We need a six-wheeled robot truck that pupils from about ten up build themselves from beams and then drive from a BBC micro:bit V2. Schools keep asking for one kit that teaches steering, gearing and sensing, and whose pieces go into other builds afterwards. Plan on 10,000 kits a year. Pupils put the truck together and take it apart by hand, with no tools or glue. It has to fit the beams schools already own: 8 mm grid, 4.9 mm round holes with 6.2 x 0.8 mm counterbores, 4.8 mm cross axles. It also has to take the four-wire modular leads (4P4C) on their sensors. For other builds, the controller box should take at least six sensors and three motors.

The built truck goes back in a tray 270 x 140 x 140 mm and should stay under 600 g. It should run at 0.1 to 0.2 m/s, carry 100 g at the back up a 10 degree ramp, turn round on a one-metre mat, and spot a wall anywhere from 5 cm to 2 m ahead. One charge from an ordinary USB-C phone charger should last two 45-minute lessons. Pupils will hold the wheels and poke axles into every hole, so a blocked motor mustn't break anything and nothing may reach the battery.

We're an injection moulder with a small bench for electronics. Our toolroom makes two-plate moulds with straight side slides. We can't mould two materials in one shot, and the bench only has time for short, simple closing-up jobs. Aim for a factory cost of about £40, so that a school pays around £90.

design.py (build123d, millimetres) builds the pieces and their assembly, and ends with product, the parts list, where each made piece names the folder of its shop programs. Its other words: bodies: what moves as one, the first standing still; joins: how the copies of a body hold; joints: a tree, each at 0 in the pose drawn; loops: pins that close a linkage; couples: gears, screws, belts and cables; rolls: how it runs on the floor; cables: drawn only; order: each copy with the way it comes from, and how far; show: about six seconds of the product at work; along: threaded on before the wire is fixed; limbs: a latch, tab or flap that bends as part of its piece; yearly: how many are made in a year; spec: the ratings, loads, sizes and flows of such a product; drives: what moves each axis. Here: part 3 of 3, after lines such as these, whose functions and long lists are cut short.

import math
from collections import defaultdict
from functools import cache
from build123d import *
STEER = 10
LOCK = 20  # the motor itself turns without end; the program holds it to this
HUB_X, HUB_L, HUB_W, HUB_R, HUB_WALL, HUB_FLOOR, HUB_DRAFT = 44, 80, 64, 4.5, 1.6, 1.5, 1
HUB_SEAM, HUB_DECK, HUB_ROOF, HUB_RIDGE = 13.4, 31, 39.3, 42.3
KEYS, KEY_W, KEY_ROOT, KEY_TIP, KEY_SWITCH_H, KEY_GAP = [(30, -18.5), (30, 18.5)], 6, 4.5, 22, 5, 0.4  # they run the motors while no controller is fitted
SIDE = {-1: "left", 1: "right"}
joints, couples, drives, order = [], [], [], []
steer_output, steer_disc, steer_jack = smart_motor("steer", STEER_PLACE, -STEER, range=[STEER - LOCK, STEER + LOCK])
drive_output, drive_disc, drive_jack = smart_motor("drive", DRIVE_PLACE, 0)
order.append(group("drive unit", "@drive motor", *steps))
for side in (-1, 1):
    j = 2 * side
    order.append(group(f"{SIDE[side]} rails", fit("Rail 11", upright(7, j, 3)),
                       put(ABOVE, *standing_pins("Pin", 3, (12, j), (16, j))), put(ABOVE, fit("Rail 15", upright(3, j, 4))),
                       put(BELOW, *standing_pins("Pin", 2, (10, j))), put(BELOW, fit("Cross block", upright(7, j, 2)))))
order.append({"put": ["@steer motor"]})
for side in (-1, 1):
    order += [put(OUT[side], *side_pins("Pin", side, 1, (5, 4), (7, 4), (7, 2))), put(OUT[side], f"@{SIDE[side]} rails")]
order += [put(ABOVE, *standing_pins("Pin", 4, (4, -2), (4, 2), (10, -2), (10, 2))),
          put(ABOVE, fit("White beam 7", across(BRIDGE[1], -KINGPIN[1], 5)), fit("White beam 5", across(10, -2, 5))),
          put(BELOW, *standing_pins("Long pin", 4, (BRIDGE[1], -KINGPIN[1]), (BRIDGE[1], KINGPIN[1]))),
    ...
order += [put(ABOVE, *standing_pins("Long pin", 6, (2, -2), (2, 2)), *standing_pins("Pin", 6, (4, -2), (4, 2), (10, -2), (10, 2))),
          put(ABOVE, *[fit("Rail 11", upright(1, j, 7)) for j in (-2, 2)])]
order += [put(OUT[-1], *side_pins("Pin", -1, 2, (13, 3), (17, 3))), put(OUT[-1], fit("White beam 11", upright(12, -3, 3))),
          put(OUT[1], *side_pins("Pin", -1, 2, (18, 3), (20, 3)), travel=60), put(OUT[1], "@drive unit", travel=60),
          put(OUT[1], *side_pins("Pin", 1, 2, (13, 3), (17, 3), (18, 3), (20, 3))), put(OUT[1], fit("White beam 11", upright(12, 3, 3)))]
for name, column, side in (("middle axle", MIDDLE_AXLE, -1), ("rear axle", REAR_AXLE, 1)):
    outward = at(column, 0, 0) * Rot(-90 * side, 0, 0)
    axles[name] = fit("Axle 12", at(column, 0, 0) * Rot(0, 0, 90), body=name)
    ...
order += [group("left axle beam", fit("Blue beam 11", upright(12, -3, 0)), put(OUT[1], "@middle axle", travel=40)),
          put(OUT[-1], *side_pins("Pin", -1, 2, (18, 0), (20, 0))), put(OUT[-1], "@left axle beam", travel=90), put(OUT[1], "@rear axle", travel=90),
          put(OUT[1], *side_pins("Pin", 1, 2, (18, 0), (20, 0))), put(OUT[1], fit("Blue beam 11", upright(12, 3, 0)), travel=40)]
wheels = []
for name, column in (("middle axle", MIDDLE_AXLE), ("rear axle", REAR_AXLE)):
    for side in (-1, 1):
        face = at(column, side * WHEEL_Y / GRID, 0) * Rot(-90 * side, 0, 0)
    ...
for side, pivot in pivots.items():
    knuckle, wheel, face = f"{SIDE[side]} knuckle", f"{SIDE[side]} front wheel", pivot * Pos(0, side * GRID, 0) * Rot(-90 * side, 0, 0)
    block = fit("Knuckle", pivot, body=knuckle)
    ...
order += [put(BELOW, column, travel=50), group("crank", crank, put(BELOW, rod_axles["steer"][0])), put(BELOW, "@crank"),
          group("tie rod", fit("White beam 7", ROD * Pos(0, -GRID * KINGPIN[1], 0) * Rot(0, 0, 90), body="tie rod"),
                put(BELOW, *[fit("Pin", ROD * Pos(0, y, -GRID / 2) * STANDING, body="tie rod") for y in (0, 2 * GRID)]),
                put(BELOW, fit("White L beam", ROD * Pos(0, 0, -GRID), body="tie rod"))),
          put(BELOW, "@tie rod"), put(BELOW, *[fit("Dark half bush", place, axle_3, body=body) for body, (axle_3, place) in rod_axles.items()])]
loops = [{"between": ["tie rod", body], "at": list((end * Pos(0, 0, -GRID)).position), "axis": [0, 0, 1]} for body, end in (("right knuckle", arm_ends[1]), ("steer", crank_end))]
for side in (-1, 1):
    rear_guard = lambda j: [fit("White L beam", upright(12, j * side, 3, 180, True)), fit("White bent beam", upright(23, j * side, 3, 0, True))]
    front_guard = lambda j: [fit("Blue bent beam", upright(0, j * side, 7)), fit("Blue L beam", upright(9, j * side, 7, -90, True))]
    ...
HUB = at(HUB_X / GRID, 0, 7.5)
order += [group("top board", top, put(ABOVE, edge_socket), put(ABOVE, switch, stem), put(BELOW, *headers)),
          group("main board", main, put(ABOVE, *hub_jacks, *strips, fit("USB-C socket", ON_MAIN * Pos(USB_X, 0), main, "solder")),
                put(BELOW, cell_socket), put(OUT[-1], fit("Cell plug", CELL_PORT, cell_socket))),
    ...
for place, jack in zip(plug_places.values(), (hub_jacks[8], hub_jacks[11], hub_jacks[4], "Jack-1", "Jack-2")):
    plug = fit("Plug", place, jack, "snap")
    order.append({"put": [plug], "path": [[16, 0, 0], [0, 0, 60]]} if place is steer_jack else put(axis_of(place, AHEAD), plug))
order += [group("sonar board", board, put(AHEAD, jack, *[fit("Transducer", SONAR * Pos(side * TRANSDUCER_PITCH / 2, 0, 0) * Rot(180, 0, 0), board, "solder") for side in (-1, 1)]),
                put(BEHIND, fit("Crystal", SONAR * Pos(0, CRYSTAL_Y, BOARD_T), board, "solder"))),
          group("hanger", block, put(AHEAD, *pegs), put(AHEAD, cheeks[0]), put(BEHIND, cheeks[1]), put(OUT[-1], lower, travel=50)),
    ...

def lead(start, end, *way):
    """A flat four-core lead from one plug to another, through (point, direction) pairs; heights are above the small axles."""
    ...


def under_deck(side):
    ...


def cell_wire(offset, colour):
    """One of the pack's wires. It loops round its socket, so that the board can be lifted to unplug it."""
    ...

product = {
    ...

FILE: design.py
    "limbs": [{"name": f"{SIDE[side]} motor key", "of": "Rear cover-1", "at": list((HUB * Pos(x, side * KEY_ROOT, HUB_DECK - HUB_WALL / 2)).position), "axis": [-side, 0, 0], "range": [0, 2.4],
               "box": [[x - KEY_W / 2 - 0.4, min(side * KEY_ROOT, side * (KEY_TIP + 0.4)), HUB_SEAM + 1], [x + KEY_W / 2 + 0.4, max(side * KEY_ROOT, side * (KEY_TIP + 0.4)), HUB_DECK + 1]]}
              for side, (x, _) in zip(SIDE, KEYS)],
    "loops": loops,
    "couples": couples,
    "drives": drives,
    "rolls": {"along": [-1, 0, 0], "wheels": [["middle axle", wheels[0][1], wheels[1][1]], ["rear axle", wheels[2][1], wheels[3][1]], *wheels[4:]], "driven_by": "rear axle"},
    # Supply: the cell, 7.4 V, behind a slow 2 A fuse; a step-up charger with its own pass transistor gives it 0.3 A from USB-C 5 V and watches its thermistor.
    # The power button turns the main transistor off and so cuts both drives; diodes keep the controller's own USB supply and the charger's off that rail.
    # Rail VM, 7.4 V: main board to each motor jack, through a resettable fuse of its own; the left lead feeds the drive motor's board, the right one the steering motor's.
    # Each motor board has an interlocked bridge (DRV8833) for its N20, behind a resettable fuse, and the Hall chip that reads its ring magnet.
    # The bridge itself chops the current at 0.4 A (200 mV over 0.5 ohm), 0.12 N m, which bevel gears and axles bear with a wheel held, even if the processor hangs. There is no brake.
    # Rail 3.3 V, 0.15 A: main board's regulator through a diode to the controller, and through another and the third lead to the ultrasonic sensor,
    # whose own regulator bears a motor jack's 8.4 V. Rail VCC, 3.3 V, 0.02 A: from VM or USB-C to the hub's processor and the charge lights.
    "cables": [
        lead("left motor port", "drive", *under_deck(-1), ((108, -18, 59.5), (1, 0.45, 0.45)), ((126, -9, 67.5), (1, 0.5, 0.35)), ((141, -2, 70.2), (1, 0.3, 0))),
        lead("right motor port", "steer", *under_deck(1), ((105, 21, 58.5), (1, -0.35, 0.15)), ((117, 13, 53.5), (0.7, -0.7, -1)), ((121, 4, 38), (0, -0.4, -1))),
        lead("sonar", "sensor port", ((-8.5, 8, 52), (0, 1, 0)), ((-10, 30, 61), (0.2, 1, 0.6)), ((10, 47, 76), (1, 0.2, 0.3))),
        cell_wire(2, "red plastic"), cell_wire(0, "white plastic"), cell_wire(-2, "black plastic")],
    # Plugs come crimped to their leads, and the motor leads are threaded under the deck; the order lists the plugs alone
    "order": order,
    "show": [{"move": {"steer": STEER}, "seconds": 0.5}, {"move": {"drive": 1080}, "seconds": 1.8, "steady": True},
             {"move": {"steer": STEER + LOCK}, "seconds": 0.6}, {"move": {"steer": STEER - LOCK}, "seconds": 0.9},
             {"move": {"steer": STEER}, "seconds": 0.6}, {"move": {"drive": 0}, "seconds": 1.8, "steady": True}],
    "spec": {"grams": 475, "size": [230, 120, 124], "volts": 7.4},
}
